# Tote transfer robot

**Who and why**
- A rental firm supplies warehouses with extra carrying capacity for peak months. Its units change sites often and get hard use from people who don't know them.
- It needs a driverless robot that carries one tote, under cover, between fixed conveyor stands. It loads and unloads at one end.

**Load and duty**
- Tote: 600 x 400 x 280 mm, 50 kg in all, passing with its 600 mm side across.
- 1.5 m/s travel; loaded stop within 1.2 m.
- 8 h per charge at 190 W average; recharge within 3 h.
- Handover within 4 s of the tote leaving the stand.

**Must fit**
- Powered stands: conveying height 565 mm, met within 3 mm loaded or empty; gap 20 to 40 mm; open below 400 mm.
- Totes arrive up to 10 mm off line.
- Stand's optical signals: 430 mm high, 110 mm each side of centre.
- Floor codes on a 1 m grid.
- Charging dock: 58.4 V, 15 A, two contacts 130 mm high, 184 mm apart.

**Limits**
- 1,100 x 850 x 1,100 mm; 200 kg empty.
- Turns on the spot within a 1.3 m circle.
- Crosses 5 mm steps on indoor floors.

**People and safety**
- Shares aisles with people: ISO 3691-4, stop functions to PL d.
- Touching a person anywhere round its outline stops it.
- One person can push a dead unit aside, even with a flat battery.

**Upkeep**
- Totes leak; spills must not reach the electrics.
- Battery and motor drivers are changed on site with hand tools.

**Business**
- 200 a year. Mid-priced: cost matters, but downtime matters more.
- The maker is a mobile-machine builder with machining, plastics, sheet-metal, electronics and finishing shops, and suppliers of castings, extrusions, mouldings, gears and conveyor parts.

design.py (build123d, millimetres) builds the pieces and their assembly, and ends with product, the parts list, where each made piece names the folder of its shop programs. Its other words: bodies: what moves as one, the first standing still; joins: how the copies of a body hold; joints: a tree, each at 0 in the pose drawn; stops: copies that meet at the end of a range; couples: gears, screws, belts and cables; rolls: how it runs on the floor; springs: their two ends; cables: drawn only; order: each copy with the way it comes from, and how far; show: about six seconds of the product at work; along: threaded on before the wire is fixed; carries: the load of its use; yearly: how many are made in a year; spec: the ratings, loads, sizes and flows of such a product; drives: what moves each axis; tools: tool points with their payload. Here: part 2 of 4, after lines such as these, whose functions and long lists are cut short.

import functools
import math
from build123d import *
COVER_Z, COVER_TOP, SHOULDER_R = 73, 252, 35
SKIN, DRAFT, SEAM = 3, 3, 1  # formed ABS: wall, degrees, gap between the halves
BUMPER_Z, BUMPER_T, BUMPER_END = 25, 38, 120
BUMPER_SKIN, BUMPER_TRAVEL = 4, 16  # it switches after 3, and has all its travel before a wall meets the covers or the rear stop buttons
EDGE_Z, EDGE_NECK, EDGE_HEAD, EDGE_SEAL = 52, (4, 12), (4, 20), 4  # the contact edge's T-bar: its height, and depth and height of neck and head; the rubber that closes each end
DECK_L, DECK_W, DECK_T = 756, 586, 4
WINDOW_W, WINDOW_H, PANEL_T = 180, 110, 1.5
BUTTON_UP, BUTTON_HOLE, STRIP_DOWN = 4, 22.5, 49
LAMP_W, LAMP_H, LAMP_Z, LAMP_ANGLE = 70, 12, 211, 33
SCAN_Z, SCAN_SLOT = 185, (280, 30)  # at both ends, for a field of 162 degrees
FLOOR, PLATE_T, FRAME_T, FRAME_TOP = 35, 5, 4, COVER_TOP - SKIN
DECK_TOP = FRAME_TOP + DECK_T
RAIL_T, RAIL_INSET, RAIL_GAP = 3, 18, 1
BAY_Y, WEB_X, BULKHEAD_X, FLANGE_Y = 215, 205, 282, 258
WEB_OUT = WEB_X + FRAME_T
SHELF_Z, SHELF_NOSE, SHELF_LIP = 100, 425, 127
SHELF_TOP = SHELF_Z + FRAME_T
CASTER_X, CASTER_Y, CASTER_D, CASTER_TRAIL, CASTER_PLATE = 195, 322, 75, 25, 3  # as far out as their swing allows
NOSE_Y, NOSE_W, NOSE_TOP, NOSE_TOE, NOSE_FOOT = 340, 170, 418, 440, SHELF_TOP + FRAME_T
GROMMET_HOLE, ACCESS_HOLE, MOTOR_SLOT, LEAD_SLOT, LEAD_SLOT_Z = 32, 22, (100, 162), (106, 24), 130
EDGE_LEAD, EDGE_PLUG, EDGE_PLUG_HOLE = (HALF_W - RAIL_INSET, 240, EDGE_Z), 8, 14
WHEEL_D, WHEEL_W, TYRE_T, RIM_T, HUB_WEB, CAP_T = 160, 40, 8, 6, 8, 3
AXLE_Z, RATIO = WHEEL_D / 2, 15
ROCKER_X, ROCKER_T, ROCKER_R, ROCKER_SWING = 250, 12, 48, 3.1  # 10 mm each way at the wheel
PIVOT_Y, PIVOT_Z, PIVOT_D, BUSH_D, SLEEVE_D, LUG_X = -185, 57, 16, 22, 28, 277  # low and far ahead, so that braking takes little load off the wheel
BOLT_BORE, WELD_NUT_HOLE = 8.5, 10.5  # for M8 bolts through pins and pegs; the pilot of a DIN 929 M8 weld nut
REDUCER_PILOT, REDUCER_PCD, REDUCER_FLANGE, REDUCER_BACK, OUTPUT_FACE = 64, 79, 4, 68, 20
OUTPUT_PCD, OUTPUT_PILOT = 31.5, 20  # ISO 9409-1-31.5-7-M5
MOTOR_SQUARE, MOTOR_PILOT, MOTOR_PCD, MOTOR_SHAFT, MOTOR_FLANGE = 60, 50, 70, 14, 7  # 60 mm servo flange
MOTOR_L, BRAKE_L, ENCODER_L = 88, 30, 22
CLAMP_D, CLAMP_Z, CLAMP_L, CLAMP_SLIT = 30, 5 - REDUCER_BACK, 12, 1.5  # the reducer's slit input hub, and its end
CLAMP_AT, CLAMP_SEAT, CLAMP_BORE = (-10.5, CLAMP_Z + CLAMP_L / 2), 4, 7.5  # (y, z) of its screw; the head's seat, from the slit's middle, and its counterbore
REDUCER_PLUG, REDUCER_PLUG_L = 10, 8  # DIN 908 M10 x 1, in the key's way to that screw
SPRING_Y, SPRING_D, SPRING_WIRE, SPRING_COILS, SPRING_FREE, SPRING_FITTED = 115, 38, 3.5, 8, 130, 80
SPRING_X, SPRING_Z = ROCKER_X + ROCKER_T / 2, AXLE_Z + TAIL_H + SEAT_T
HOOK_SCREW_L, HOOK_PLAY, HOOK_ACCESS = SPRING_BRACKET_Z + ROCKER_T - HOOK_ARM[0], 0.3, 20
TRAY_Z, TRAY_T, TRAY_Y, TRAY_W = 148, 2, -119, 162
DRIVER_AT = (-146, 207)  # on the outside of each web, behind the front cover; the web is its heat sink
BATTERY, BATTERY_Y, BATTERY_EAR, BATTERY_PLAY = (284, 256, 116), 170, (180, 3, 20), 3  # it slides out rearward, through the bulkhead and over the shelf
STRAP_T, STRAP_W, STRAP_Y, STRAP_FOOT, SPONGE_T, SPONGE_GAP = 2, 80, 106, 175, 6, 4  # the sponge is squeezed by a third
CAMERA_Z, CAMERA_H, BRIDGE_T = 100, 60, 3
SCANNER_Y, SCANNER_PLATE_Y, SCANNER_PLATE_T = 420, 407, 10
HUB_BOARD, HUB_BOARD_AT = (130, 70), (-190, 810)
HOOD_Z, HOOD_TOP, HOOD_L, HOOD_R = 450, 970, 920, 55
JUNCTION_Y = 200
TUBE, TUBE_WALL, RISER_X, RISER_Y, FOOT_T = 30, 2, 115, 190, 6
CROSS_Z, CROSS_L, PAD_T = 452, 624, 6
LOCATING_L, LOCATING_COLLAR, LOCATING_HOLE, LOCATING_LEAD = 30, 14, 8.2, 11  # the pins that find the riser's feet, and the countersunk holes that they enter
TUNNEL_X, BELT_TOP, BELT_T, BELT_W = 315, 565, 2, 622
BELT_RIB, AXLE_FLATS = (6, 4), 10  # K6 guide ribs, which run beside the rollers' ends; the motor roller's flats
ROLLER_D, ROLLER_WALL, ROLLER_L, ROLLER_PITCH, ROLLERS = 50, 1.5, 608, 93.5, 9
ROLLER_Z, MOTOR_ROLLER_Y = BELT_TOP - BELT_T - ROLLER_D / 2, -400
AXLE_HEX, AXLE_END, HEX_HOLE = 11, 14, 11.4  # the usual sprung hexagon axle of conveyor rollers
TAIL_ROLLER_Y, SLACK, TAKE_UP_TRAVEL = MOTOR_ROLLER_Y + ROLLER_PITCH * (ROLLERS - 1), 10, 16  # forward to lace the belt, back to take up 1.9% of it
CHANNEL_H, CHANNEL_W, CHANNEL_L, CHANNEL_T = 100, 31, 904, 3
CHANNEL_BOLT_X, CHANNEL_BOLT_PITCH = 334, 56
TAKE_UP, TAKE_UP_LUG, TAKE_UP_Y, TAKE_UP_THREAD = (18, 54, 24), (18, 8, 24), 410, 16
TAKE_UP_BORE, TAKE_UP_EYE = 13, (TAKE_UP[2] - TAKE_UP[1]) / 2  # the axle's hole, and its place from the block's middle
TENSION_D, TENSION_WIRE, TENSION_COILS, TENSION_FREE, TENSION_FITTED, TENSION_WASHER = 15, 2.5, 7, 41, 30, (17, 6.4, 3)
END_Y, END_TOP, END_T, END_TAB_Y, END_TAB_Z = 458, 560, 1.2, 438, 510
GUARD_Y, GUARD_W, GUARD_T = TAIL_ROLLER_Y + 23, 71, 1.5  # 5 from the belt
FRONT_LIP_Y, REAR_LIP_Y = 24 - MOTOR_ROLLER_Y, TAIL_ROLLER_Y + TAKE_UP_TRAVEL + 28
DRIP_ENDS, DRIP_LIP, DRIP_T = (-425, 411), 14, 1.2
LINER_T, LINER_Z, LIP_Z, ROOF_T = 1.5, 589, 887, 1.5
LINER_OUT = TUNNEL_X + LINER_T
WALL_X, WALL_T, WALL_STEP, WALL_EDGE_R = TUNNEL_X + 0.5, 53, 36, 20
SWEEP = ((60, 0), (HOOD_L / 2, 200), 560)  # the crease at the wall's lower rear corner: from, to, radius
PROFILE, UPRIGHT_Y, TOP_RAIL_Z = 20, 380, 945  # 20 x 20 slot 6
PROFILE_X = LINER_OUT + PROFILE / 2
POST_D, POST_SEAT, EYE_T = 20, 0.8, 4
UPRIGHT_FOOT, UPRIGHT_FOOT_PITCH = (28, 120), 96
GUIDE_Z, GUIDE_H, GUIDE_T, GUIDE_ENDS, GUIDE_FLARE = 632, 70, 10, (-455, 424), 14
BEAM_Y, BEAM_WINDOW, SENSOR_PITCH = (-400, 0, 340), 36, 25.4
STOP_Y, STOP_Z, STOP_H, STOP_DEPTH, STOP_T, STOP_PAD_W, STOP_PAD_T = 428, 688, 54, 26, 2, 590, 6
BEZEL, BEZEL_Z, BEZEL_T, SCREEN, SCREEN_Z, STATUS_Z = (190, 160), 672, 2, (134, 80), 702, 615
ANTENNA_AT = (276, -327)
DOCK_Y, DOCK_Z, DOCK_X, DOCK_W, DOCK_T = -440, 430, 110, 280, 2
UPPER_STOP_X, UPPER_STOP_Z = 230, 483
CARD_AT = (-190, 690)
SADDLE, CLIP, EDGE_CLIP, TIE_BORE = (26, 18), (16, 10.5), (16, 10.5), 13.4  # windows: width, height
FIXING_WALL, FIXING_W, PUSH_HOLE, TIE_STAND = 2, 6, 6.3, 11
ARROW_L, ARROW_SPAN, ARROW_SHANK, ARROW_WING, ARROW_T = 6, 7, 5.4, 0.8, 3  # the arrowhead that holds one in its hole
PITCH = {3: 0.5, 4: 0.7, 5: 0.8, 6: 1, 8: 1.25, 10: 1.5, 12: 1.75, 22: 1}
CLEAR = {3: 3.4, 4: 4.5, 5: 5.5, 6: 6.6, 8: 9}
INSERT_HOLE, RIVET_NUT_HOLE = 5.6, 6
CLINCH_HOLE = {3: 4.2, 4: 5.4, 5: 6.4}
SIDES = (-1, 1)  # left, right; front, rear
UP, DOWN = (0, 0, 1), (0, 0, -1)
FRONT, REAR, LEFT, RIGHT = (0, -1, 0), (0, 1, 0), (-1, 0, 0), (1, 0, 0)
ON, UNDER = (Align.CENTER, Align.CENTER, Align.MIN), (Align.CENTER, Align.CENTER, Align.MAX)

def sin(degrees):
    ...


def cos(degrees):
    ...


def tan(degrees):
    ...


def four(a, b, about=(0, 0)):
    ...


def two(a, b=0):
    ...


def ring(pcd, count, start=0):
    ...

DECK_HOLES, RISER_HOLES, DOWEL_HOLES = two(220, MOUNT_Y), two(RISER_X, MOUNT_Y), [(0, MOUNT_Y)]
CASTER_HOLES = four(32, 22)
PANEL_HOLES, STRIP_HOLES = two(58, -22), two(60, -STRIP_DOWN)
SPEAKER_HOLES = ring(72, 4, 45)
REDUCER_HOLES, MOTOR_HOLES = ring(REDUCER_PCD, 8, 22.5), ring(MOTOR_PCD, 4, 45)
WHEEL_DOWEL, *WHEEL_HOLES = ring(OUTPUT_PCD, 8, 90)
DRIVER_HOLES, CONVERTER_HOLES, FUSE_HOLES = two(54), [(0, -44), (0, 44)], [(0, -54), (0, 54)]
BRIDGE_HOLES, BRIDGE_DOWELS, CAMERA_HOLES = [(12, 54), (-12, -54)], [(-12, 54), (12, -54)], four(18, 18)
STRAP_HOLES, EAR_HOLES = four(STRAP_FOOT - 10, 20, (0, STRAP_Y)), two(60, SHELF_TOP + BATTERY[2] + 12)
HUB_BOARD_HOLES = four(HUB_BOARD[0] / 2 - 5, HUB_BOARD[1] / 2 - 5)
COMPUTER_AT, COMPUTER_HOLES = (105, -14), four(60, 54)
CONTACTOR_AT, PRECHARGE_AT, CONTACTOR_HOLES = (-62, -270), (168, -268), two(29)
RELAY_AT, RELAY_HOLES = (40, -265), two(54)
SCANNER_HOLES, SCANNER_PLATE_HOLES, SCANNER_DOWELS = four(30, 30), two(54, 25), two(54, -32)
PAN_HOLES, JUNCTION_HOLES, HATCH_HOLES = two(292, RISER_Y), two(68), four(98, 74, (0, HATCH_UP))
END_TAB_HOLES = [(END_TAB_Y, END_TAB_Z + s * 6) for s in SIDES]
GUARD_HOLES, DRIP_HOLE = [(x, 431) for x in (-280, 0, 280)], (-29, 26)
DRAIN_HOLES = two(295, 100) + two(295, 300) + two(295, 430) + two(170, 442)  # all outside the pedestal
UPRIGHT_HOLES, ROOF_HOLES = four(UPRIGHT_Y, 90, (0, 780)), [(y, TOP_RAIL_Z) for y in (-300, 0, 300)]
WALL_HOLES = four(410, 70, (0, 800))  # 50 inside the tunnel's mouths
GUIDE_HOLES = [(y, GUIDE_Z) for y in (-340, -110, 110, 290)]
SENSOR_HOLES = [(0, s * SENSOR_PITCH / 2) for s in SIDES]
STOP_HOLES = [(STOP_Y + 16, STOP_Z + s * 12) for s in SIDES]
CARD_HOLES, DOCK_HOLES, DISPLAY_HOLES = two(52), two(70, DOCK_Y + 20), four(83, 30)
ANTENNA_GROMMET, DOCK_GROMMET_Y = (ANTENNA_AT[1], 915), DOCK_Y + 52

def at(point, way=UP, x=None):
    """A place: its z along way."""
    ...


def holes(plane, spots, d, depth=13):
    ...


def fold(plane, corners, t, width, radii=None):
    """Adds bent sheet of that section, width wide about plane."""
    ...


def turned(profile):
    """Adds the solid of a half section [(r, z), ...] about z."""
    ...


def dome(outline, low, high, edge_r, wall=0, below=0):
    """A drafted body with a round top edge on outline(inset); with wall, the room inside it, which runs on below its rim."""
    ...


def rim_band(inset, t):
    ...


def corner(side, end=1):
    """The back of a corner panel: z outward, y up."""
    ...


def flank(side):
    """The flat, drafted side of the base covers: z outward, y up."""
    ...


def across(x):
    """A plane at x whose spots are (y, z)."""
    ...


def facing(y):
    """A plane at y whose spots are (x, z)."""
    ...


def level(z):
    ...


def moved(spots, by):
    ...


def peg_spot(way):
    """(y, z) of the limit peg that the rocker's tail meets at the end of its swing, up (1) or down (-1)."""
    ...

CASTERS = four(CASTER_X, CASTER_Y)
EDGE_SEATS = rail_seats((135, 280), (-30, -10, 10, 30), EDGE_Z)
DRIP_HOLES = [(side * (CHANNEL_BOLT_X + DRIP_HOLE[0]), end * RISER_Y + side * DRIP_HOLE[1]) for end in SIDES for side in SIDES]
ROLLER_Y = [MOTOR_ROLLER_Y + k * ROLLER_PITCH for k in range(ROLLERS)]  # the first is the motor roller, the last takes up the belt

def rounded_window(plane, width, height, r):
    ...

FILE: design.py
POST_L, RISER_RAIL_L, VENT_D = CROSS_Z - DECK_TOP - FOOT_T, 2 * RISER_Y - TUBE, 4.5


def square_tube(length):
    """Along x, about its middle."""
    with BuildPart() as tube:
        with BuildSketch(Plane.YZ):
            RectangleRounded(TUBE, TUBE, 2 * TUBE_WALL)
            RectangleRounded(TUBE - 2 * TUBE_WALL, TUBE - 2 * TUBE_WALL, TUBE_WALL, mode=Mode.SUBTRACT)
        extrude(amount=length / 2, both=True)
    return tube.part


def make_riser_post():
    with BuildPart() as tube:
        add(square_tube(POST_L))
        holes(level(-TUBE / 2), [(0, 0)], VENT_D, 3)
    return tube.part


def make_riser_rail():
    with BuildPart() as tube:
        add(square_tube(RISER_RAIL_L))
        holes(level(-TUBE / 2), [(0, 0)], VENT_D, 3)
    return tube.part


def make_riser_cross():
    with BuildPart() as tube:
        add(square_tube(CROSS_L))
        holes(level(-TUBE / 2), moved(PAN_HOLES, (0, -RISER_Y)), RIVET_NUT_HOLE, 3)
    return tube.part


def make_riser_foot():
    near = RISER_Y - TUBE / 2 - 7
    with BuildPart() as plate:
        with BuildSketch():
            with Locations((0, (near + FLANGE_Y - 2) / 2)):
                RectangleRounded(2 * RISER_X + TUBE + 14, FLANGE_Y - 2 - near, 14)
        extrude(amount=FOOT_T)
        holes(Plane.XY, RISER_HOLES, WELD_NUT_HOLE)
        with Locations(Plane((0, 0, 0), (-1, 0, 0), DOWN)), Locations(*DOWEL_HOLES):
            CounterSinkHole(LOCATING_HOLE / 2, LOCATING_LEAD / 2, counter_sink_angle=90)
        holes(Plane.XY, moved(JUNCTION_HOLES, (0, JUNCTION_Y)), 4)
    return plate.part


def make_riser_pad():
    """About the middle between its bolts; x points outboard."""
    with BuildPart() as plate:
        with BuildSketch() as plan:
            Polygon((14, -42), (14, 42), (-16, 42), (-70, 11), (-70, -11), (-16, -42), align=None)
            fillet(plan.vertices(), 6)
        extrude(amount=PAD_T)
        holes(Plane.XY, [(0, s * CHANNEL_BOLT_PITCH / 2) for s in SIDES], CLEAR[8])
        holes(Plane.XY, [DRIP_HOLE], 4)
    return plate.part


def make_drip_pan():
    """Lies on the riser's pads under the whole belt, and roofs the way down to the electrics; its open corners drain outside the pedestal."""
    t, mid = DRIP_T, DRIP_T / 2
    x, (front, rear) = TUNNEL_X - 1 - mid, DRIP_ENDS
    with BuildPart() as sheet:
        fold(facing((front + rear) / 2), [(-x, DRIP_LIP), (-x, mid), (x, mid), (x, DRIP_LIP)], t, rear - front - 4 * t - 4)
        fold(Plane.YZ, [(front + mid, DRIP_LIP), (front + mid, mid), (rear - mid, mid), (rear - mid, DRIP_LIP)], t, 2 * x - 3 * t - 4)
        holes(Plane.XY, DRIP_HOLES, CLEAR[4])
    return sheet.part


# ================================================================ conveyor
UPRIGHT_FOOT_HOLES = [(CHANNEL_BOLT_X - PROFILE_X, s * UPRIGHT_FOOT_PITCH / 2) for s in SIDES]


def make_side_channel():
    """About the rollers' axes, x = 0 on the inside; turned over, it serves the other side."""
    mid, z, end, slot = CHANNEL_T / 2, CHANNEL_H / 2 - CHANNEL_T / 2, -CHANNEL_L / 2, AXLE_FLATS / 2 + 0.2
    with BuildPart() as sheet:
        fold(Plane.XZ, [(CHANNEL_W, -z), (mid, -z), (mid, z), (CHANNEL_W, z)], CHANNEL_T, CHANNEL_L)
        with BuildSketch(Plane.YZ):
            with Locations((MOTOR_ROLLER_Y, 0)):
                Circle(6)
                Rectangle(12, 2 * slot, mode=Mode.INTERSECT)
            # the motor roller slides in from the open end, and the belt draws it home; the slot's sides take its torque
            Polygon((end, -slot - 3), (end + 6, -slot), (MOTOR_ROLLER_Y, -slot), (MOTOR_ROLLER_Y, slot), (end + 6, slot), (end, slot + 3), align=None)
            with Locations(*[(y, 0) for y in ROLLER_Y[1:-1]]):
                RegularPolygon(HEX_HOLE / 2, 6, major_radius=False)
            with Locations((TAIL_ROLLER_Y + (TAKE_UP_TRAVEL - SLACK) / 2, 0)):
                SlotCenterToCenter(SLACK + TAKE_UP_TRAVEL + 4, HEX_HOLE)  # the tail axle slides on its flats
        extrude(amount=CHANNEL_T, mode=Mode.SUBTRACT)
        holes(Plane.YZ, [spot for y, z in END_TAB_HOLES for spot in four(y, z - ROLLER_Z)], CLEAR[4])
        holes(Plane.XY, [(CHANNEL_BOLT_X - TUNNEL_X, end * RISER_Y + s * CHANNEL_BOLT_PITCH / 2) for end in SIDES for s in SIDES], CLEAR[8], CHANNEL_H)
        holes(Plane.XY, [spot for end in SIDES for spot in moved([(0, 0)] + UPRIGHT_FOOT_HOLES, (PROFILE_X - TUNNEL_X, end * UPRIGHT_Y))], CLEAR[5], CHANNEL_H)
    return sheet.part


def make_take_up_block():
    """Sits on the tail axle's end; the spring under the bolt's head draws it toward the lug."""
    with BuildPart() as block:
        Box(*TAKE_UP)
        holes(Plane.YZ, [(TAKE_UP_EYE, 0)], TAKE_UP_BORE)
        holes(facing(-TAKE_UP[1] / 2), [(0, 0)], CLEAR[6], TAKE_UP[1] - TAKE_UP_THREAD)
        holes(Plane.XZ, [(0, 0)], 6, TAKE_UP[1])
    return block.part


def make_take_up_lug():
    with BuildPart() as lug:
        Box(*TAKE_UP_LUG)
        holes(Plane.XZ, [(0, 0)], CLEAR[6])
    return lug.part


def make_take_up_spring():  # drawn as the coil's envelope
    with BuildPart() as spring:
        Cylinder(TENSION_D / 2, TENSION_FITTED, align=ON)
        Hole(TENSION_D / 2 - TENSION_WIRE)
    return spring.part


def make_nip_guard():
    """Lies on the rear panel's lip, and is set after the tail roller."""
    with BuildPart() as plate:
        with BuildSketch():
            with Locations((0, GUARD_Y + GUARD_W / 2)):
                RectangleRounded(2 * TUNNEL_X - 2, GUARD_W, 2)
            with Locations(*moved(GUARD_HOLES, (0, 2 - TAKE_UP_TRAVEL / 2))):
                SlotCenterToCenter(TAKE_UP_TRAVEL + 4, CLEAR[4], rotation=90, mode=Mode.SUBTRACT)
        extrude(amount=GUARD_T)
    return plate.part


def end_panel(lip):
    """Drawn at +y: the pale end face, a nip guard over the end roller, and half the belly."""
    t, mid = END_T, END_T / 2
    y, x, belly = END_Y - mid, TUNNEL_X - mid, CROSS_Z - mid
    with BuildPart() as sheet:
        fold(Plane.YZ, [(lip, END_TOP - mid), (y, END_TOP - mid), (y, belly), (SEAM / 2, belly)], t, 2 * TUNNEL_X - 1)
        with BuildSketch(facing(END_Y + 1)):
            with Locations(*two(TUNNEL_X, END_TAB_Z)):
                Rectangle(8 * t, 33)  # reliefs for the tabs
        extrude(amount=1 + t, mode=Mode.SUBTRACT)
        fold(level(END_TAB_Z), [(-x, END_TAB_Y - 10), (-x, y), (x, y), (x, END_TAB_Y - 10)], t, 30)
        with BuildSketch(level(CROSS_Z)):
            RectangleRounded(380, 2 * RISER_Y + TUBE + 60, 15)  # for the riser and the harness
        extrude(amount=-t, mode=Mode.SUBTRACT)
        holes(Plane.YZ, END_TAB_HOLES, CLINCH_HOLE[4], TUNNEL_X)
        holes(level(CROSS_Z), PAN_HOLES, CLEAR[4])
        holes(level(CROSS_Z), DRAIN_HOLES, 8)
    return sheet.part


def make_front_panel():
    with BuildPart() as sheet:
        add(end_panel(FRONT_LIP_Y))
        holes(level(CROSS_Z), [(x, -y) for x, y in DOCK_HOLES], CLINCH_HOLE[4])
        holes(level(CROSS_Z), two(DOCK_X, -DOCK_GROMMET_Y), 12)  # the docking sensors' leads
    return sheet.part


def make_rear_panel():
    with BuildPart() as sheet:
        add(end_panel(REAR_LIP_Y))
        holes(facing(END_Y), two(UPPER_STOP_X, UPPER_STOP_Z), BUTTON_HOLE)
        holes(level(END_TOP), GUARD_HOLES, CLINCH_HOLE[4])
    return sheet.part


def make_dock_bracket():
    mid, top = DOCK_T / 2, CROSS_Z - END_T
    with BuildPart() as sheet:
        fold(Plane.YZ, [(DOCK_Y + 30, top - mid), (DOCK_Y + mid, top - mid), (DOCK_Y + mid, DOCK_Z - 16)], DOCK_T, DOCK_W)
        holes(level(top), DOCK_HOLES, CLEAR[4])
        holes(facing(DOCK_Y), two(DOCK_X, DOCK_Z), 12)
        holes(facing(DOCK_Y), [(x + v, z) for x, z in two(DOCK_X, DOCK_Z) for _, v in SENSOR_HOLES], 3)
    return sheet.part


# ================================================================ hood
CHANNEL_TOP = ROLLER_Z + CHANNEL_H / 2
UPRIGHT_Z = CHANNEL_TOP + FOOT_T
UPRIGHT_L, TOP_RAIL_L = TOP_RAIL_Z - PROFILE / 2 - UPRIGHT_Z, 2 * UPRIGHT_Y + PROFILE
SLOT = [(10, 3.1), (8.2, 3.1), (8.2, 5.5), (6.6, 5.5), (3.9, 2.8)]  # half of one slot, from its mouth inward


def profile_outline():
    side = [(10, -9.2)] + [(u, -v) for u, v in SLOT] + SLOT[::-1] + [(10, 9.2)]
    return [(u * cos(a) - v * sin(a), u * sin(a) + v * cos(a)) for a in (0, 90, 180, 270) for u, v in side]


def slot_profile(length):
    with BuildPart() as bar:
        with BuildSketch():
            Polygon(*profile_outline(), align=None)
            Circle((5 - PITCH[5]) / 2, mode=Mode.SUBTRACT)
        extrude(amount=length)
    return bar.part


def make_upright():
    with BuildPart() as bar:
        add(slot_profile(UPRIGHT_L))
        for z in (0, UPRIGHT_L):
            holes(level(z), [(0, 0)], 5, 15)
    return bar.part


def make_upright_foot():
    """Spreads a side push on the hood along the channel's flange; about the upright, x outboard."""
    with BuildPart() as plate:
        with BuildSketch():
            with Locations((CHANNEL_W + TUNNEL_X - PROFILE_X - UPRIGHT_FOOT[0] / 2 - 1, 0)):
                RectangleRounded(*UPRIGHT_FOOT, 4)
        extrude(amount=FOOT_T)
        holes(Plane.XY, [(0, 0)], CLEAR[5])
        holes(Plane.XY, UPRIGHT_FOOT_HOLES, 5)
    return plate.part


def make_top_rail():
    with BuildPart() as bar:
        add(slot_profile(TOP_RAIL_L))
        holes(Plane.XZ, [(0, PROFILE / 2), (0, TOP_RAIL_L - PROFILE / 2)], CLEAR[5])
        holes(Plane.YZ, [(0, TOP_RAIL_L / 2 + y) for y, _ in ROOF_HOLES], CLEAR[5])
    return bar.part


def make_lifting_eye():
    """Under the top rail's screw, x outboard; before the side walls go on, four shackles lift the top module by these."""
    reach, width = 19, 24
    with BuildPart() as plate:
        with BuildSketch():
            with Locations((reach / 2 + 0.5, 0)):
                RectangleRounded(reach + PROFILE, width, 6)
        extrude(amount=EYE_T)
        holes(Plane.XY, [(0, 0)], CLEAR[5])
        holes(Plane.XY, [(reach, 0)], 11)
    return plate.part


def liner():
    half, top = HOOD_L / 2 - SKIN - 1, HOOD_TOP - SKIN - 1
    with BuildPart() as sheet:
        with BuildSketch(Plane.YZ) as side:
            Polygon((-half, LINER_Z), (half, LINER_Z), (half, top), (-half, top), align=None)
            fillet(side.vertices().group_by(Axis.Y)[-1], HOOD_R - SKIN - 1)
        extrude(amount=LINER_T)
        holes(Plane.YZ, UPRIGHT_HOLES + ROOF_HOLES + STOP_HOLES, CLEAR[5])
        holes(Plane.YZ, WALL_HOLES, CLEAR[6])  # wide, for the formed wall's scatter
        holes(Plane.YZ, GUIDE_HOLES, CLINCH_HOLE[4])
    return sheet.part


def make_left_liner():
    with BuildPart() as sheet:
        add(liner())
        beams = [(y, GUIDE_Z) for y in BEAM_Y]
        holes(Plane.YZ, beams, 12)
        holes(Plane.YZ, [spot for beam in beams for spot in moved(SENSOR_HOLES, beam)] + moved(CARD_HOLES, CARD_AT), 3)
        holes(Plane.YZ, moved(HUB_BOARD_HOLES, HUB_BOARD_AT), CLINCH_HOLE[3])
    return sheet.part


def make_right_liner():
    with BuildPart() as sheet:
        add(liner())
        holes(Plane.YZ, [ANTENNA_GROMMET], 12)
    return sheet.part


GUIDE_LEAD = 36  # ends just short of the first beam's window, and leaves the mouth's edge 1 thick


def make_tote_guide():
    """z = 0 lies on the liner, x along the tunnel; the mouth flares."""
    front, rear = GUIDE_ENDS
    with BuildPart() as guide:
        with BuildSketch(Plane.XZ):
            Polygon((front, 0), (rear, 0), (rear, GUIDE_T), (front + GUIDE_LEAD, GUIDE_T), (front, GUIDE_T - GUIDE_LEAD * tan(GUIDE_FLARE)), align=None)
        extrude(amount=GUIDE_H / 2, both=True)
        with BuildSketch():
            with Locations(*[(y, 0) for y in BEAM_Y]):
                RectangleRounded(BEAM_WINDOW, BEAM_WINDOW, 6)
        extrude(amount=GUIDE_T, mode=Mode.SUBTRACT)
        with Locations(*[(y, 0, GUIDE_T) for y, _ in GUIDE_HOLES]):
            CounterBoreHole(CLEAR[4] / 2, 4.5, 4)
    return guide.part


def make_stop_bar():
    t, mid = STOP_T, STOP_T / 2
    x, z = TUNNEL_X - mid, STOP_H / 2 - mid
    with BuildPart() as sheet:
        fold(Plane.YZ, [(STOP_DEPTH, -z), (mid, -z), (mid, z), (STOP_DEPTH, z)], t, 2 * TUNNEL_X - 4 * t - 2)
        fold(Plane.XY, [(-x, STOP_DEPTH), (-x, mid), (x, mid), (x, STOP_DEPTH)], t, STOP_H - 4 * t - 2)
        holes(Plane.YZ, moved(STOP_HOLES, (-STOP_Y, -STOP_Z)), CLINCH_HOLE[5], TUNNEL_X)
    return sheet.part


def make_stop_pad():
    with BuildPart() as pad:
        with BuildSketch():
            RectangleRounded(STOP_PAD_W, STOP_H - 10, 5)
        extrude(amount=STOP_PAD_T)
    return pad.part


def make_roof():
    t, mid, flange_l, flange_h = ROOF_T, ROOF_T / 2, 2 * UPRIGHT_Y + 30, 34
    y, x, top, lip = END_Y - mid, TUNNEL_X - mid, HOOD_TOP - 1 - mid, LIP_Z + mid
    with BuildPart() as sheet:
        fold(Plane.YZ, [(14 - y, lip), (-y, lip), (-y, top), (y, top), (y, lip), (y - 14, lip)], t, 2 * TUNNEL_X - 1, [t, HOOD_R - 2 - t, HOOD_R - 2 - t, t])
        with BuildSketch(level(HOOD_TOP)):
            with Locations(*two(TUNNEL_X)):
                Rectangle(6 * t, flange_l + 4)  # reliefs for the side flanges
        extrude(amount=-5, mode=Mode.SUBTRACT)
        fold(Plane.XZ, [(-x, top - flange_h), (-x, top), (x, top), (x, top - flange_h)], t, flange_l)
        holes(Plane.YZ, ROOF_HOLES, CLINCH_HOLE[5], TUNNEL_X)
        holes(level(HOOD_TOP), [ANTENNA_AT], 12.5)
    return sheet.part


def wall_outline(inset, swept):
    """x rearward along the tunnel, y up from the hood's lower edge."""
    half, high = HOOD_L / 2, HOOD_TOP - HOOD_Z
    start, end, radius = SWEEP
    with BuildSketch() as outline:
        with BuildLine():
            Polyline(end if swept else (half, 0), (half, high), (-half, high), (-half, 0), start if swept else (half, 0))
            if swept:
                RadiusArc(start, end, -radius)
        make_face()
        corners = [((half, high), HOOD_R), ((-half, high), HOOD_R)] + ([((-half, 0), 30), (start, 300), (end, 90)] if swept else [((-half, 0), 16), ((half, 0), 16)])
        for spot, r in corners:
            fillet(outline.vertices().sort_by_distance((*spot, 0))[0], r)
        if inset:
            offset(amount=-inset)
    return outline.sketch


@functools.cache
def wall_body(wall=0, below=0):
    """A shallow tray, and the raised field that sweeps up at the rear."""
    with BuildPart() as body:
        add(dome(lambda inset: wall_outline(inset, False), 0, WALL_STEP, 9, wall, below))
        add(dome(lambda inset: wall_outline(inset + 2, True), 0, WALL_T, WALL_EDGE_R, wall, below))
    return body.part


TAKE_UP_X = TUNNEL_X + CHANNEL_T + TAKE_UP[0] / 2
POST_SEATS, POST_SEAT_D = moved(WALL_HOLES, (0, -HOOD_Z)), POST_D + 0.4
KEY_HOLE_AT, KEY_HOLE = (ROLLER_Z - HOOD_Z, TAKE_UP_X - WALL_X), 10


@functools.cache
def make_right_wall():
    with BuildPart() as shell:
        add(wall_body())
        add(wall_body(SKIN, 5), mode=Mode.SUBTRACT)
        holes(level(WALL_T - SKIN), POST_SEATS, POST_SEAT_D, POST_SEAT)  # they locate the posts
        holes(across(HOOD_L / 2), [KEY_HOLE_AT], KEY_HOLE, 6)  # a key's way to the take-up bolt
    return shell.part


def screen_cutout():
    return rounded_window(Plane((0, SCREEN_Z - HOOD_Z, WALL_T - 10)), SCREEN[0] + 14, SCREEN[1] + 10, 6)


def status_cutout():
    return rounded_window(Plane((0, STATUS_Z - HOOD_Z, WALL_T - 10)), LAMP_W + 4, LAMP_H + 4, LAMP_H / 2 + 2)


def make_left_wall():
    with BuildPart() as shell:
        mirror(make_right_wall(), Plane.YZ)
        extrude(screen_cutout(), 20, mode=Mode.SUBTRACT)
        extrude(status_cutout(), 20, mode=Mode.SUBTRACT)
        holes(level(WALL_T), moved(DISPLAY_HOLES, (0, SCREEN_Z - HOOD_Z)), CLEAR[3])
    return shell.part


WALL_POST_L = WALL_X + WALL_T - SKIN + POST_SEAT - LINER_OUT


def make_wall_post():
    with BuildPart() as post:
        Cylinder(POST_D / 2, WALL_POST_L, align=ON)
        Hole(3)
    return post.part


def make_display_bezel():
    with BuildPart() as plate:
        with BuildSketch():
            RectangleRounded(*BEZEL, 8)
            with Locations((0, SCREEN_Z - BEZEL_Z)):
                RectangleRounded(*SCREEN, 4, mode=Mode.SUBTRACT)
            with Locations((0, STATUS_Z - BEZEL_Z)):
                SlotOverall(LAMP_W, LAMP_H, mode=Mode.SUBTRACT)
        extrude(amount=BEZEL_T)
        holes(Plane.XY, moved(DISPLAY_HOLES, (0, SCREEN_Z - BEZEL_Z)), 3)
    return plate.part


# ================================================================ bought: standard parts
NUT = {3: (5.5, 2.4), 6: (10, 5.2), 8: (13, 6.8), 10: (16, 8.4), 12: (18, 10.8)}  # across flats, height
WASHER = {4: (4.3, 1), 5: (5.3, 1), 8: (8.4, 1.6)}  # bore, thickness
KEY = {3: 2, 4: 2.5, 5: 3, 6: 4, 8: 5}


def hexagon(flats, low, high, mode=Mode.ADD):
    corners = [(x, y, low) for x, y in ring(flats / cos(30), 6)]
    extrude(Face(Wire.make_polygon(corners)), high - low, dir=UP, mode=mode)


def rod(d, low, high, spot=(0, 0), mode=Mode.ADD):
    with Locations((*spot, low)):
        Cylinder(d / 2, high - low, align=ON, mode=mode)


def slab(size, low, high, r=0, spot=(0, 0), mode=Mode.ADD):
    with BuildSketch(level(low)) as plan:
        with Locations(spot):
            RectangleRounded(*size, r) if r else Rectangle(*size)
    extrude(plan.sketch, high - low, mode=mode)


@functools.cache
def standard(name):
    """A screw, nut, washer, pin or press-in part, from its designation."""
    kind, size = name.split()
    d, length = ([float(v) for v in size.lstrip("M").split("x")] + [0])[:2]
    with BuildPart() as part:
        if kind == "ISO4762":
            rod(d, -length, 0)
            rod({3: 5.5, 4: 7, 5: 8.5, 6: 10, 8: 13}[d], 0, d)
            hexagon(KEY[d + 1] if d < 6 else d - 1 - (d > 6), d / 2, d, Mode.SUBTRACT)
        elif kind == "ISO7380":
            r, h = (0.95 * d if d < 6 else 0.875 * d), 0.55 * d
            turned([(0, -length), (d / 2, -length), (d / 2, 0), (r, 0), (r, 0.15 * h), (0.9 * r, 0.4 * h), (0.42 * r, h), (0, h)])
            hexagon(KEY[d], 0.4 * h, h, Mode.SUBTRACT)
        elif kind == "ISO4017":
            rod(d, -length, 0)
            hexagon(NUT[d][0], 0, 0.65 * d)
        elif kind in ("ISO4032", "ISO4035", "ISO10511"):
            hexagon(NUT[d][0], 0, d / 2 if kind == "ISO4035" else NUT[d][1])
            if kind == "ISO10511":
                rod(0.92 * NUT[d][0], NUT[d][1], {3: 4, 6: 7, 8: 9.2}[d])
            Hole(d / 2)
        elif kind in ("ISO7089", "ISO7093"):
            rod((2 if kind == "ISO7089" else 3) * d, 0, WASHER[d][1])
            Hole(WASHER[d][0] / 2)
        elif kind == "CLINCH":
            rod(CLINCH_HOLE[d], -0.9, 0)
            rod({4: 7.9, 5: 8.7}[d], 0, 2)
            Hole(d / 2)
        elif kind == "STANDOFF":
            rod(CLINCH_HOLE[d], 0, length)
            Hole(d / 2)
        elif kind == "INSERT":
            rod(d + 1, -length, 0)
            Hole(d / 2)
        else:  # dowel, stud
            rod(d, 0, length)
    return part.part


def make_weld_nut():
    with BuildPart() as nut:
        hexagon(14, 0, 6.5)
        rod(WELD_NUT_HOLE - 0.1, -1, 0)
        Hole(4)
    return nut.part


def make_take_up_washer():
    outer, bore, t = TENSION_WASHER
    with BuildPart() as washer:
        rod(outer, 0, t)
        Hole(bore / 2)
    return washer.part


def make_trim_insert():
    with BuildPart() as insert:
        rod(INSERT_HOLE + 0.1, 0, SKIN - 0.2)  # knurled barrel
        rod(10, -1.5, 0)
        Hole(2)
    return insert.part


def make_rivet_nut():  # without the bulge that setting raises behind the wall
    with BuildPart() as nut:
        rod(RIVET_NUT_HOLE, 0, 10)
        Hole(2)
    return nut.part


def make_battery_sponge():
    """As thick as it is free."""
    with BuildPart() as sponge:
        slab((30, STRAP_W), -SPONGE_T, 0)
    return sponge.part


def make_slot_nut():
    half = [(2.9, -0.5), (2.9, -1.8), (5, -1.8), (5, -3.2), (3.2, -5)]
    with BuildPart() as nut:
        with BuildSketch(Plane.YZ):
            Polygon(*half, *[(-u, v) for u, v in half[::-1]], align=None)
        extrude(amount=8, both=True)
        Hole(2.5)
        with Locations((5.5, 0, -4.6)):
            Sphere(1.5)  # its sprung ball bears on the slot's floor, and keeps it where it is put
    return nut.part


def make_riser_dowel():
    """Its collar lies in the deck plate, shut in between the bulkhead and the riser's foot."""
    r, collar, top = 4, LOCATING_COLLAR / 2, FRAME_T + DECK_T - 0.2
    with BuildPart() as pin:
        turned([(0, 0), (r - 0.5, 0), (r, 0.5), (r, FRAME_T), (collar, FRAME_T), (collar, top), (r, top), (r, LOCATING_L - 13), (1, LOCATING_L), (0, LOCATING_L)])
    return pin.part


TERMINAL_PORT, TERMINAL_T = (0, 28, 4), 1


def make_ring_terminal():
    with BuildPart() as lug:
        rod(16, 0, TERMINAL_T)
        slab((8, 20), 0, TERMINAL_T, spot=(0, 14))
        slab((8, 12), 0, 8, spot=(0, TERMINAL_PORT[1] - 6))
        Hole(4.2)
    return lug.part


def make_panel_nut():
    with BuildPart() as nut:
        hexagon(26, 0, 4)
        Hole(11)
    return nut.part


CAP_POST_L = WHEEL_W - CAP_T - HUB_WEB

def make_cap_post():
    with BuildPart() as post:
        hexagon(8, 0, CAP_POST_L)
        rod(5, -8, 0)
        holes(level(CAP_POST_L), [(0, 0)], 5, 10)
    return post.part


def grommet(hole, t, bore):
    r, lip = hole / 2, hole / 2 + min(hole / 12, 2.5)
    with BuildPart() as rubber:
        turned([(bore / 2, -2), (lip - 1, -2), (lip, 0), (r, 0), (r, t), (lip, t), (lip - 1, t + 2), (bore / 2, t + 2)])
    return rubber.part


def make_frame_grommet():
    return grommet(GROMMET_HOLE, FRAME_T, GROMMET_HOLE - 4)


def make_sheet_grommet():
    return grommet(12, LINER_T, 6)


def make_slot_grommet():
    (length, width), lip = LEAD_SLOT, 4
    with BuildPart() as rubber:
        for grow, low, high, mode in ((lip, -2, 0, Mode.ADD), (0, 0, FRAME_T, Mode.ADD), (lip, FRAME_T, FRAME_T + 2, Mode.ADD), (-lip, -2, FRAME_T + 2, Mode.SUBTRACT)):
            with BuildSketch(level(low)):
                SlotOverall(length + grow, width + grow)
            extrude(amount=high - low, mode=mode)
    return rubber.part


def make_deck_plug():
    r = HOOK_ACCESS / 2
    with BuildPart() as rubber:
        turned([(0, -2), (r, -2), (r + 1, 0), (r, 0), (r, DECK_T), (r + 2.5, DECK_T), (r + 1.5, DECK_T + 1.5), (0, DECK_T + 1.5)])
    return rubber.part


def hoop(window, low):
    """Adds a fixing's frame round its window, which begins at that height; the leads run along x, and go in through the latch at its top."""
    width, high = window
    with BuildSketch(across(-FIXING_W / 2)) as frame:
        with Locations((0, low + high / 2)):
            RectangleRounded(width + 2 * FIXING_WALL, high + 2 * FIXING_WALL, 1.5 * FIXING_WALL)
            RectangleRounded(width, high, FIXING_WALL / 2, mode=Mode.SUBTRACT)
        with Locations((0, low + high + FIXING_WALL / 2)):
            Rectangle(0.5, 2 * FIXING_WALL, mode=Mode.SUBTRACT)
    extrude(frame.sketch, FIXING_W)


def push_mount(t):
    """Adds the foot of a fixing and its arrowhead, whose two wings spring out behind a plate t thick."""
    slab((10, 14), 0, FIXING_WALL, 2)
    shank, span, wing, tip = ARROW_SHANK / 2, ARROW_SPAN / 2, ARROW_WING, -t - ARROW_L
    half = [(shank, 0), (shank, wing - t), (wing, wing - t), (wing, tip + wing), (span - wing, -t), (span, -t), (1.5 * wing, tip)]
    with BuildSketch(across(-ARROW_T / 2)) as arrow:
        Polygon(*half[::-1], *[(-y, z) for y, z in half], align=None)
    extrude(arrow.sketch, ARROW_T, dir=RIGHT)


def make_cable_saddle(t):
    with BuildPart() as saddle:
        push_mount(t)
        hoop(SADDLE, FIXING_WALL + 1)
    return saddle.part


def make_cable_tie():
    with BuildPart() as tie:
        push_mount(FRAME_T)
        slab((FIXING_W, FIXING_W), 0, TIE_STAND)
        with Locations((0, 0, TIE_STAND)):
            Cylinder(TIE_BORE / 2 + 1.2, FIXING_W - 1, rotation=(0, 90, 0))
            Cylinder(TIE_BORE / 2, 2 * FIXING_W, rotation=(0, 90, 0), mode=Mode.SUBTRACT)
    return tie.part


def make_wire_clip():
    with BuildPart() as clip:
        slab((20, 20), 0, 1.5, 2)
        hoop(CLIP, FIXING_WALL)
    return clip.part


def make_edge_clip():
    """z = 0 is the edge of the flange that its jaws grip; x crosses the flange."""
    with BuildPart() as clip:
        slab((CHANNEL_T + 3, 12), -9, FIXING_WALL)
        slab((CHANNEL_T - 0.08, 12), -9, 0, mode=Mode.SUBTRACT)
        hoop(EDGE_CLIP, FIXING_WALL)
    return clip.part


# ================================================================ bought: running gear
def make_reducer_case():
    """z = 0 is its flange's face on the rocker, z outward."""
    with BuildPart() as case:
        rod(REDUCER_PILOT - 0.02, -48, OUTPUT_FACE - 3)
        rod(86, -REDUCER_FLANGE, 0)
        slab((MOTOR_SQUARE, MOTOR_SQUARE), -REDUCER_BACK, -48, 6)
        chamfer(case.edges().group_by(Axis.Z)[-1], 0.5)
        rod(40.1, 0, OUTPUT_FACE, mode=Mode.SUBTRACT)
        rod(52, -34, 6, mode=Mode.SUBTRACT)
        rod(34, -REDUCER_BACK, -34, mode=Mode.SUBTRACT)
        holes(level(-REDUCER_BACK), [(0, 0)], MOTOR_PILOT, 4)
        holes(level(-REDUCER_BACK), MOTOR_HOLES, 5, 12)
        holes(across(MOTOR_SQUARE / 2), [CLAMP_AT], REDUCER_PLUG, MOTOR_SQUARE / 2)
        holes(Plane.XY, REDUCER_HOLES, CLEAR[4], 5)
    return case.part


def make_reducer_output():
    with BuildPart() as carrier:
        rod(40, 5.9, OUTPUT_FACE)
        rod(51.9, -33, 5.9)
        holes(level(-33), [(0, 0)], 12.2, 20)
        holes(level(OUTPUT_FACE), [(0, 0)], OUTPUT_PILOT, 6)
        holes(level(OUTPUT_FACE), WHEEL_HOLES, 5, 10)
        holes(level(OUTPUT_FACE), [WHEEL_DOWEL], 5, 6)
    return carrier.part


def make_reducer_sun():
    """The motor's keyed shaft slides into the open hub; a screw across the slit then draws it shut."""
    r = CLAMP_D / 2
    with BuildPart() as sun:
        rod(CLAMP_D, CLAMP_Z, -34)
        rod(12, -34, -14)
        holes(level(-REDUCER_BACK), [(0, 0)], MOTOR_SHAFT, 31)
        slab((5, 4), -REDUCER_BACK, 31 - REDUCER_BACK, spot=(0, 7.3), mode=Mode.SUBTRACT)  # keyway
        slab((CLAMP_SLIT, r), CLAMP_Z, CLAMP_Z + CLAMP_L, spot=(0, -r / 2), mode=Mode.SUBTRACT)
        slab((CLAMP_D, r), CLAMP_Z + CLAMP_L, CLAMP_Z + CLAMP_L + CLAMP_SLIT, spot=(0, -r / 2), mode=Mode.SUBTRACT)  # frees both jaws
        holes(Plane.YZ, [CLAMP_AT], 4, r)
        holes(across(r), [CLAMP_AT], CLEAR[4], r)
        holes(across(r), [CLAMP_AT], CLAMP_BORE, r - CLAMP_SEAT)
    return sun.part


def make_reducer_plug():
    with BuildPart() as plug:
        rod(REDUCER_PLUG, -REDUCER_PLUG_L, 0)
        rod(14, 0, 3)
        hexagon(5, -2, 3, Mode.SUBTRACT)
    return plug.part


MOTOR_PORTS = {"power": (0, 44, -72), "brake": (0, 44, -103), "encoder": (0, 44, -129)}  # turned to face the rocker's pivot


def motor_socket(name):
    with Locations((0, MOTOR_SQUARE / 2 - 1, MOTOR_PORTS[name][2])):
        Cylinder(8, 15, rotation=(-90, 0, 0), align=ON)


def make_motor_stator():
    """z = 0 is its flange's face, z toward the reducer."""
    with BuildPart() as case:
        slab((MOTOR_SQUARE, MOTOR_SQUARE), -MOTOR_L, -MOTOR_FLANGE)
        for spot in MOTOR_HOLES:
            slab((14, 14), -MOTOR_L, -MOTOR_FLANGE, 4, (spot[0] * 1.07, spot[1] * 1.07), Mode.SUBTRACT)
        slab((MOTOR_SQUARE, MOTOR_SQUARE), -MOTOR_FLANGE, 0, 5)
        rod(MOTOR_PILOT - 0.02, 0, 3)
        motor_socket("power")
        rod(31, 8 - MOTOR_L, -10, mode=Mode.SUBTRACT)
        rod(MOTOR_SHAFT + 0.1, -MOTOR_L, 3, mode=Mode.SUBTRACT)
        holes(Plane.XY, MOTOR_HOLES, CLEAR[5], MOTOR_FLANGE)
    return case.part


def make_motor_rotor():
    with BuildPart() as rotor:
        rod(MOTOR_SHAFT, 6 - MOTOR_L - BRAKE_L - ENCODER_L, 30)
        rod(30, 8.1 - MOTOR_L, -10.1)
        slab((5, 4), 8, 28, spot=(0, 7))  # key 5 x 5, ISO 773
    return rotor.part


def motor_tail(name, top, length):
    rod(MOTOR_SQUARE, top - length, top)
    motor_socket(name)


def make_motor_brake():
    with BuildPart() as brake:
        motor_tail("brake", -MOTOR_L, BRAKE_L)
        holes(level(-MOTOR_L), [(0, 0)], MOTOR_SHAFT + 0.4, BRAKE_L)
    return brake.part


def make_motor_encoder():
    with BuildPart() as encoder:
        motor_tail("encoder", -MOTOR_L - BRAKE_L, ENCODER_L)
        holes(level(-MOTOR_L - BRAKE_L), [(0, 0)], MOTOR_SHAFT + 0.4, ENCODER_L - 5)
    return encoder.part


CASTER_RACE = SHELF_Z - CASTER_PLATE - 6


def make_caster_plate():
    """On the floor under the swivel axis, like its fork."""
    with BuildPart() as plate:
        slab((84, 64), SHELF_Z - CASTER_PLATE, SHELF_Z, 8)
        rod(58, CASTER_RACE, SHELF_Z - CASTER_PLATE)
        rod(14, CASTER_RACE - 5.1, CASTER_RACE)  # king pin
        rod(22, CASTER_RACE - 8, CASTER_RACE - 5.1)
        holes(level(SHELF_Z), CASTER_HOLES, CLEAR[8], 4)
    return plate.part


def make_caster_fork():
    axle = (CASTER_TRAIL, CASTER_D / 2)
    with BuildPart() as fork:
        rod(56, CASTER_RACE - 5, CASTER_RACE)
        for x in (-16.2, 13.2):
            with BuildSketch(across(x)) as leg:
                Polygon((-22, CASTER_RACE - 4), (axle[0] - 9, axle[1] - 11), (axle[0] + 13, axle[1] - 11), (22, CASTER_RACE - 4), align=None)
                fillet(leg.vertices().group_by(Axis.Y)[0], 8)
            extrude(amount=3)
        with Locations((0, *axle)):
            Cylinder(4, 40, rotation=(0, 90, 0))
        holes(level(CASTER_RACE), [(0, 0)], 14.1, 6)
    return fork.part


def make_caster_wheel():
    with BuildPart() as wheel:
        Cylinder(CASTER_D / 2, 26)
        fillet(wheel.edges().filter_by(GeomType.CIRCLE), 5)
        Hole(4.03)
    return wheel.part


def make_motor_roller_core():
    with BuildPart() as core:
        rod(12, -TUNNEL_X - 13, TUNNEL_X + 13)
        slab((13, AXLE_FLATS), -TUNNEL_X - 13, TUNNEL_X + 13, mode=Mode.INTERSECT)
        rod(17, -TUNNEL_X, TUNNEL_X)
        rod(42, -ROLLER_L / 2 + 14.1, -10)  # motor, brake and planetary gear
        rod(24, ROLLER_L / 2 - 20, ROLLER_L / 2 - 14.1)
    return core.part


def make_motor_roller_shell():
    with BuildPart() as shell:
        Cylinder(ROLLER_D / 2, ROLLER_L)
        Cylinder(ROLLER_D / 2 - ROLLER_WALL, ROLLER_L - 28, mode=Mode.SUBTRACT)
        Hole(8.55)
    return shell.part


def make_roller_axle():
    """With its bearings' inner parts; either end can be pushed in against its spring."""
    with BuildPart() as axle:
        hexagon(AXLE_HEX, -TUNNEL_X - AXLE_END, TUNNEL_X + AXLE_END)
        for side in SIDES:
            rod(17, *sorted((side * (ROLLER_L / 2 - 20), side * (TUNNEL_X - 0.3))))
            rod(24, *sorted((side * (ROLLER_L / 2 - 20), side * (ROLLER_L / 2 - 14.1))))
    return axle.part


def make_roller_tube():
    with BuildPart() as tube:
        add(make_motor_roller_shell())
    return tube.part


BELT_SPAN = ROLLER_Y[-1] - ROLLER_Y[0]


def make_belt():  # its hinged lace is left out
    with BuildPart() as belt:
        with BuildSketch(Plane.YZ):
            SlotCenterToCenter(BELT_SPAN, ROLLER_D + 2 * BELT_T)
            SlotCenterToCenter(BELT_SPAN, ROLLER_D, mode=Mode.SUBTRACT)
        extrude(amount=BELT_W / 2, both=True)
        for x in (-BELT_W / 2, BELT_W / 2 - BELT_RIB[0]):
            with BuildSketch(across(x)):
                SlotCenterToCenter(BELT_SPAN, ROLLER_D)
                SlotCenterToCenter(BELT_SPAN, ROLLER_D - 2 * BELT_RIB[1], mode=Mode.SUBTRACT)
            extrude(amount=BELT_RIB[0])
    return belt.part


def edge_band(inset, t, high, short=0):
    """A band round the contact edge's middle height, which ends short of the edge's ends."""
    band = level(EDGE_Z - high / 2) * rim_band(inset, t)
    return split(band, facing(BUMPER_END + short), Keep.BOTTOM, mode=Mode.PRIVATE) if short else band


def edge_bar(mode):
    extrude(edge_band(RAIL_INSET - EDGE_NECK[0], *EDGE_NECK, EDGE_SEAL), EDGE_NECK[1], dir=UP, mode=mode)
    extrude(edge_band(RAIL_INSET - EDGE_NECK[0] - EDGE_HEAD[0], *EDGE_HEAD, EDGE_SEAL), EDGE_HEAD[1], dir=UP, mode=mode)


def make_bumper():
    """Made up to this outline, with moulded corners, so that it lies without strain. It stands 20 proud of the covers, and 22 at the nose."""
    inset, chamber = RAIL_INSET - BUMPER_T, 26
    with BuildPart() as edge:
        extrude(level(BUMPER_Z) * rim_band(inset, BUMPER_T), COVER_Z - 1 - BUMPER_Z, dir=UP)
        for end, r in ((0, 20), (-1, 12)):
            outside = max(edge.faces().filter_by(GeomType.CYLINDER), key=lambda f: f.area)
            fillet(outside.edges().group_by(Axis.Z)[end], r)
        extrude(edge_band(inset + BUMPER_SKIN, BUMPER_TRAVEL, chamber, EDGE_SEAL), chamber, dir=UP, mode=Mode.SUBTRACT)  # the switching strip's chamber
        edge_bar(Mode.SUBTRACT)
    return edge.part


EDGE_THREAD = EDGE_NECK[0] + EDGE_HEAD[0]


def make_edge_carrier():
    """The contact edge's own curved T-bar, with its socket."""
    with BuildPart() as bar:
        edge_bar(Mode.ADD)
        with Locations(*EDGE_SEATS):
            Hole(2, RAIL_T + EDGE_THREAD + 1)
        holes(across(EDGE_LEAD[0]), [EDGE_LEAD[1:]], EDGE_PLUG, EDGE_NECK[0])
    return bar.part


# ================================================================ bought: electrics; each lead's keyed socket is drawn
DRIVER_PORTS = {name: (x, -46, 20) for name, x in zip(("can", "safety", "supply", "power", "brake", "encoder"), range(40, -41, -16))}
CONVERTER_PORTS = {"in": (0, -22, 40), "out": (0, 22, 40)}
FUSE_PORTS = dict(zip(("in +", "in -", "left", "right", "deck", "logic", "feed", "switched", "precharge", "chopper"), [(x, y, 40) for y in range(40, -41, -20) for x in (-22, 22)]))
CHOPPER_PORTS, PRECHARGE_PORTS = {"": (-20, 30, 40)}, {"buses": (-10, 0, 38), "coil": (10, 0, 38)}
CONTACTOR_PORTS = {"in": (-12, 8, 62), "out": (12, 8, 62), "coil": (-8, -12, 62), "mirror": (8, -12, 62)}
RELAY_H = 64
RELAY_PORTS = dict(zip(("left driver", "board", "reset", "upper left", "upper right", "rear scanner", "mirror", "coil", "lamp", "release", "rear edge", "right driver",
                        "front edge", "front left", "front scanner", "precharge", "front right"), [(x, y, RELAY_H + 8) for y in (24, 0, -24) for x in range(-40, 41, 16)]))
COMPUTER_PORTS = {name: (x, 39, 44) for name, x in zip(("supply", "board", "front scanner", "service", "antenna", "rear scanner"), range(-55, 56, 22))}
BATTERY_PORTS = {name: (x, BATTERY[1] / 2 + 8, z) for name, x, z in (("power +", -126, 96), ("power -", -126, 60), ("charge +", -98, 96), ("charge -", 98, 96), ("data", 126, 96))}
CARD_PORTS = {name: (x, -26, 11) for name, x in (("supply", -30), ("signal", 0), ("motor", 30))}
JUNCTION_PORTS = {f"{name} {end}": (24 * (k - 2), y, 34) for k, name in enumerate(("card", "hub", "left stop", "right stop", "antenna")) for end, y in (("base", 11), ("top", -11))}
SCANNER_PORTS = {"data": (32, -46, 22), "safety": (-32, -46, 22)}


def unit(flange, body, height, ports, spots, d, socket=(14, 12)):
    """Adds a cased unit on a flange, with its sockets on top."""
    slab(flange, 0, 3, 3)
    slab(body, 3, height, 3)
    for x, y, z in ports.values():
        slab(socket, height, z, spot=(x, y))
    holes(Plane.XY, spots, CLEAR[d], 3)


def make_servo_driver():
    """Its sockets face down."""
    with BuildPart() as driver:
        unit((118, 76), (98, 76), 34, {}, DRIVER_HOLES, 4)
        for x, y, z in DRIVER_PORTS.values():
            slab((12, 8), z - 10, z + 10, spot=(x, y + 4))
        for x in range(-40, 41, 10):
            slab((4, 76), 26, 34, spot=(x, 0), mode=Mode.SUBTRACT)
    return driver.part


def make_converter():
    with BuildPart() as converter:
        unit((74, 98), (74, 74), 32, CONVERTER_PORTS, CONVERTER_HOLES, 4)
        for x in (-28, -18, 18, 28):
            slab((5, 74), 20, 32, spot=(x, 0), mode=Mode.SUBTRACT)
    return converter.part


def make_fuse_panel():
    with BuildPart() as panel:
        unit((70, 118), (70, 98), 30, FUSE_PORTS, FUSE_HOLES, 4, (16, 14))
        for y in range(-36, 37, 12):
            slab((19, 5), 30, 38, spot=(0, y))
    return panel.part


def make_brake_chopper():
    with BuildPart() as chopper:
        unit((70, 118), (70, 98), 30, CHOPPER_PORTS, FUSE_HOLES, 4, (16, 14))
        for x in range(-4, 29, 8):
            slab((4, 98), 20, 30, spot=(x, 0), mode=Mode.SUBTRACT)
    return chopper.part


def make_precharge_unit():
    with BuildPart() as precharge:
        unit((72, 32), (46, 32), 30, PRECHARGE_PORTS, CONTACTOR_HOLES, 4)
    return precharge.part


def make_contactor():
    with BuildPart() as contactor:
        slab((72, 30), 0, 3, 8)
        rod(46, 0, 52)
        for x, y, z in CONTACTOR_PORTS.values():
            rod(10, 52, z, (x, y))
        holes(Plane.XY, CONTACTOR_HOLES, CLEAR[4], 3)
    return contactor.part


def make_safety_relay():
    with BuildPart() as relay:
        unit((120, 72), (96, 72), RELAY_H, RELAY_PORTS, RELAY_HOLES, 4, (11, 10))
    return relay.part


def make_junction():
    with BuildPart() as junction:
        unit((148, 44), (122, 44), 26, JUNCTION_PORTS, JUNCTION_HOLES, 4, (14, 14))
    return junction.part


def make_computer():
    with BuildPart() as computer:
        unit((140, 118), (140, 98), 36, COMPUTER_PORTS, COMPUTER_HOLES, 4)
        for y in range(-42, 25, 8):
            slab((132, 2.5), 36, 44, spot=(0, y))
    return computer.part


def make_battery():
    """Its ear stops on the rear bulkhead, and is screwed to it."""
    (_, depth, high), (ear_w, ear_t, ear_h) = BATTERY, BATTERY_EAR
    ear_y = BAY_Y + FRAME_T - BATTERY_Y
    with BuildPart() as pack:
        slab(BATTERY[:2], 0, high, 6)
        chamfer(pack.edges().group_by(Axis.Z)[-1] + pack.edges().group_by(Axis.Z)[0], 3)
        slab((ear_w, ear_t), high, high + ear_h, spot=(0, ear_y + ear_t / 2))
        holes(facing(ear_y), moved(EAR_HOLES, (0, -SHELF_TOP)), CLEAR[5], ear_t)
        slab((110, 40), high - 46, high - 16, 6, (0, depth / 2), Mode.SUBTRACT)  # grip
        slab((110, 14), high - 46, high - 6, 6, (0, depth / 2 - 13), Mode.SUBTRACT)
        for x, y, z in BATTERY_PORTS.values():
            slab((16, 8), z - 8, z + 8, spot=(x, y - 4))
    return pack.part


def make_floor_camera():
    with BuildPart() as camera:
        slab((46, 46), 0, CAMERA_H - 10, 4)
        rod(35, -6, 0)  # ring light
        rod(18, -12, -6)
        rod(12, 0, CAMERA_H)
        holes(Plane.XY, CAMERA_HOLES, 3, 7)
    return camera.part


def make_scanner():
    beam = SCAN_Z - NOSE_FOOT - SCANNER_PLATE_T
    with BuildPart() as scanner:
        slab((80, 80), 0, beam - 20, 10)
        turned([(0, beam - 20), (27, beam - 20), (34, beam + 16), (36, beam + 16), (36, beam + 22), (33, beam + 25), (0, beam + 25)])
        for x, y, z in SCANNER_PORTS.values():
            with Locations((x, y + 7, z)):
                Cylinder(6, 14, rotation=(90, 0, 0))
        holes(Plane.XY, SCANNER_HOLES, 4, 9)
    return scanner.part


def make_drive_card():
    with BuildPart() as card:
        slab((114, 40), 0, 3, 3)
        slab((92, 40), 3, 19, 3)
        for x, y, z in CARD_PORTS.values():
            with Locations((x, y + 3, z)):
                Box(18, 6, 10)
        holes(Plane.XY, CARD_HOLES, CLEAR[3], 3)
    return card.part


SENSOR_DEPTH, BUTTON_DEPTH, LAMP_DEPTH, SPEAKER_DEPTH, DISPLAY_DEPTH, STRIP_L = 12, 42, 12, 24, 16, 156
SOCKET, SOCKET_L, STOP_LAMP_DEPTH = (12, 8), 7, 22  # the latching two-pin socket on the back of what a cover carries


def make_beam_sensor():
    with BuildPart() as sensor:
        slab((14, 34), -SENSOR_DEPTH, 0, 2)
        rod(11, 0, 4)
        holes(Plane.XY, SENSOR_HOLES, CLEAR[3])
    return sensor.part


def make_reflector():
    with BuildPart() as reflector:
        slab((BEAM_WINDOW - 1, BEAM_WINDOW - 1), 0, GUIDE_T - 1, 6)
    return reflector.part


def barrel():
    """Adds the M22 x 1 neck and the contact block of a panel switch."""
    rod(22, -14, 0)
    rod(20, -BUTTON_DEPTH, -14)


def make_stop_button():
    with BuildPart() as button:
        turned([(0, 0), (14, 0), (14, 3), (9, 4), (9, 8), (15, 10), (15, 14), (12, 16), (0, 17)])
        barrel()
    return button.part


def make_stop_ring():
    with BuildPart() as legend:
        rod(45, 0, 1)
        Hole(BUTTON_HOLE / 2)
    return legend.part


def make_push_button():
    with BuildPart() as button:
        turned([(0, 0), (14, 0), (14, 3), (12, 5), (9.5, 5), (9.5, 6), (0, 6)])
        barrel()
    return button.part


def make_release_switch():
    with BuildPart() as switch:
        add(make_push_button())
        slab((2.4, 9), -6, 6, mode=Mode.SUBTRACT)  # keyhole
    return switch.part


def make_service_socket():
    with BuildPart() as socket:
        rod(28, 0, 5)
        barrel()
        slab((12, 14), -8, 5, mode=Mode.SUBTRACT)  # RJ45
    return socket.part


def make_switch_body():
    with BuildPart() as switch:
        rod(22, -12, 7)
        rod(27, -12, -PANEL_T)
        slab((56, 30), -BUTTON_DEPTH - 10, -12, 5)
    return switch.part


def make_switch_knob():
    # drawn as one with the collar that screws onto the switch's neck, and without its quarter turn
    with BuildPart() as knob:
        rod(36, 0, 10)
        slab((10, 40), 10, 22, 4)
        holes(Plane.XY, [(0, 0)], 22, 8)
    return knob.part


def make_lamp():
    with BuildPart() as lamp:
        with BuildSketch(level(-LAMP_DEPTH)):
            SlotOverall(LAMP_W - 0.4, LAMP_H - 0.4)
        extrude(amount=LAMP_DEPTH + 1.5)
        fillet(lamp.edges().group_by(Axis.Z)[-1], 1)
        slab(SOCKET, -LAMP_DEPTH - SOCKET_L, -LAMP_DEPTH)
    return lamp.part


def make_stop_lamp():
    """Stands on the nose bracket, and looks out through the cover."""
    with BuildPart() as lamp:
        rod(17, 0, 10)
        fillet(lamp.edges().group_by(Axis.Z)[-1], 5)
        rod(12, -STOP_LAMP_DEPTH, 0)
    return lamp.part


def make_light_strip():
    with BuildPart() as bar:
        slab((STRIP_L, 10), 0, 14, 2)
        chamfer(bar.edges().group_by(Axis.Z)[-1], 1.5)
        holes(Plane.XY, moved(STRIP_HOLES, (0, STRIP_DOWN)), 3, 7)
    return bar.part


def make_speaker():
    with BuildPart() as speaker:
        slab((62, 62), -4, 0, 5)
        turned([(0, -4), (25, -4), (16, -13), (16, -SPEAKER_DEPTH), (0, -SPEAKER_DEPTH)])
        Cone(6, 23, 9, align=UNDER, mode=Mode.SUBTRACT)
        slab(SOCKET, -SPEAKER_DEPTH - SOCKET_L, -SPEAKER_DEPTH)
        holes(Plane.XY, SPEAKER_HOLES, 3, 4)
    return speaker.part


def make_display():
    """z = 0 lies on the inside of the wall."""
    with BuildPart() as display:
        slab((176, 76), -2, 0, 4)
        slab((SCREEN[0] + 10, SCREEN[1] + 6), -DISPLAY_DEPTH, SKIN - 0.2, 5)
        slab((SCREEN[0] - 1, SCREEN[1] - 1), SKIN - 0.2, SKIN + BEZEL_T - 0.5, 4)
        holes(Plane.XY, DISPLAY_HOLES, CLEAR[3], 2)
    return display.part


def make_antenna():
    with BuildPart() as antenna:
        turned([(0, -12), (6, -12), (6, 0), (13, 0), (13, 6), (10, 10), (0, 11)])
    return antenna.part


# ================================================================ where everything stands; lists run left to right, front to rear
def on(place, spots, z=0, way=UP):
    """Places at those spots of a place or plane, z above it."""
    return [Location(place) * at((x, y, z), way) for x, y in spots]


def each(places, spots, z=0, way=UP):
    return [spot for place in places for spot in on(place, spots, z, way)]


def sideways(x, spots, way=1):
    """Places at x on both sides, for spots (y, z); their z points outboard, or inboard if way is -1."""
    return [at((side * x, y, z), (side * way, 0, 0), (0, side * way, 0)) for side in SIDES for y, z in spots]


HERE = Location()
ENDS = [Rot(Z=180), HERE]
AXLES = sideways(ROCKER_X, [(0, AXLE_Z)])
MOTORS = each(AXLES, [(0, 0)], -REDUCER_BACK)
MOTOR_CASES = [motor * Rot(Z=side * 90) for side, motor in zip(SIDES, MOTORS)]
WHEELS = each(AXLES, [(0, 0)], OUTPUT_FACE)
PIVOT, PEGS = [(PIVOT_Y, PIVOT_Z)], [peg_spot(way) for way in SIDES]
SPRINGS = [Pos(side * SPRING_X, SPRING_Y, SPRING_Z) for side in SIDES]
CASTER_FEET = [Pos(x, y, 0) for x, y in CASTERS]
PANELS = [Location(corner(side, end)) for end in SIDES for side in SIDES]
PANEL_BUTTONS = each(PANELS, [(0, BUTTON_UP)], PANEL_T)
FLANKS = [Location(flank(side)) for side in SIDES]
DRIVERS = sideways(WEB_OUT, [DRIVER_AT])
TRAY = Pos(0, TRAY_Y, TRAY_Z)
SCANNER_PLATES = [end * Pos(0, SCANNER_PLATE_Y, NOSE_FOOT) for end in ENDS]
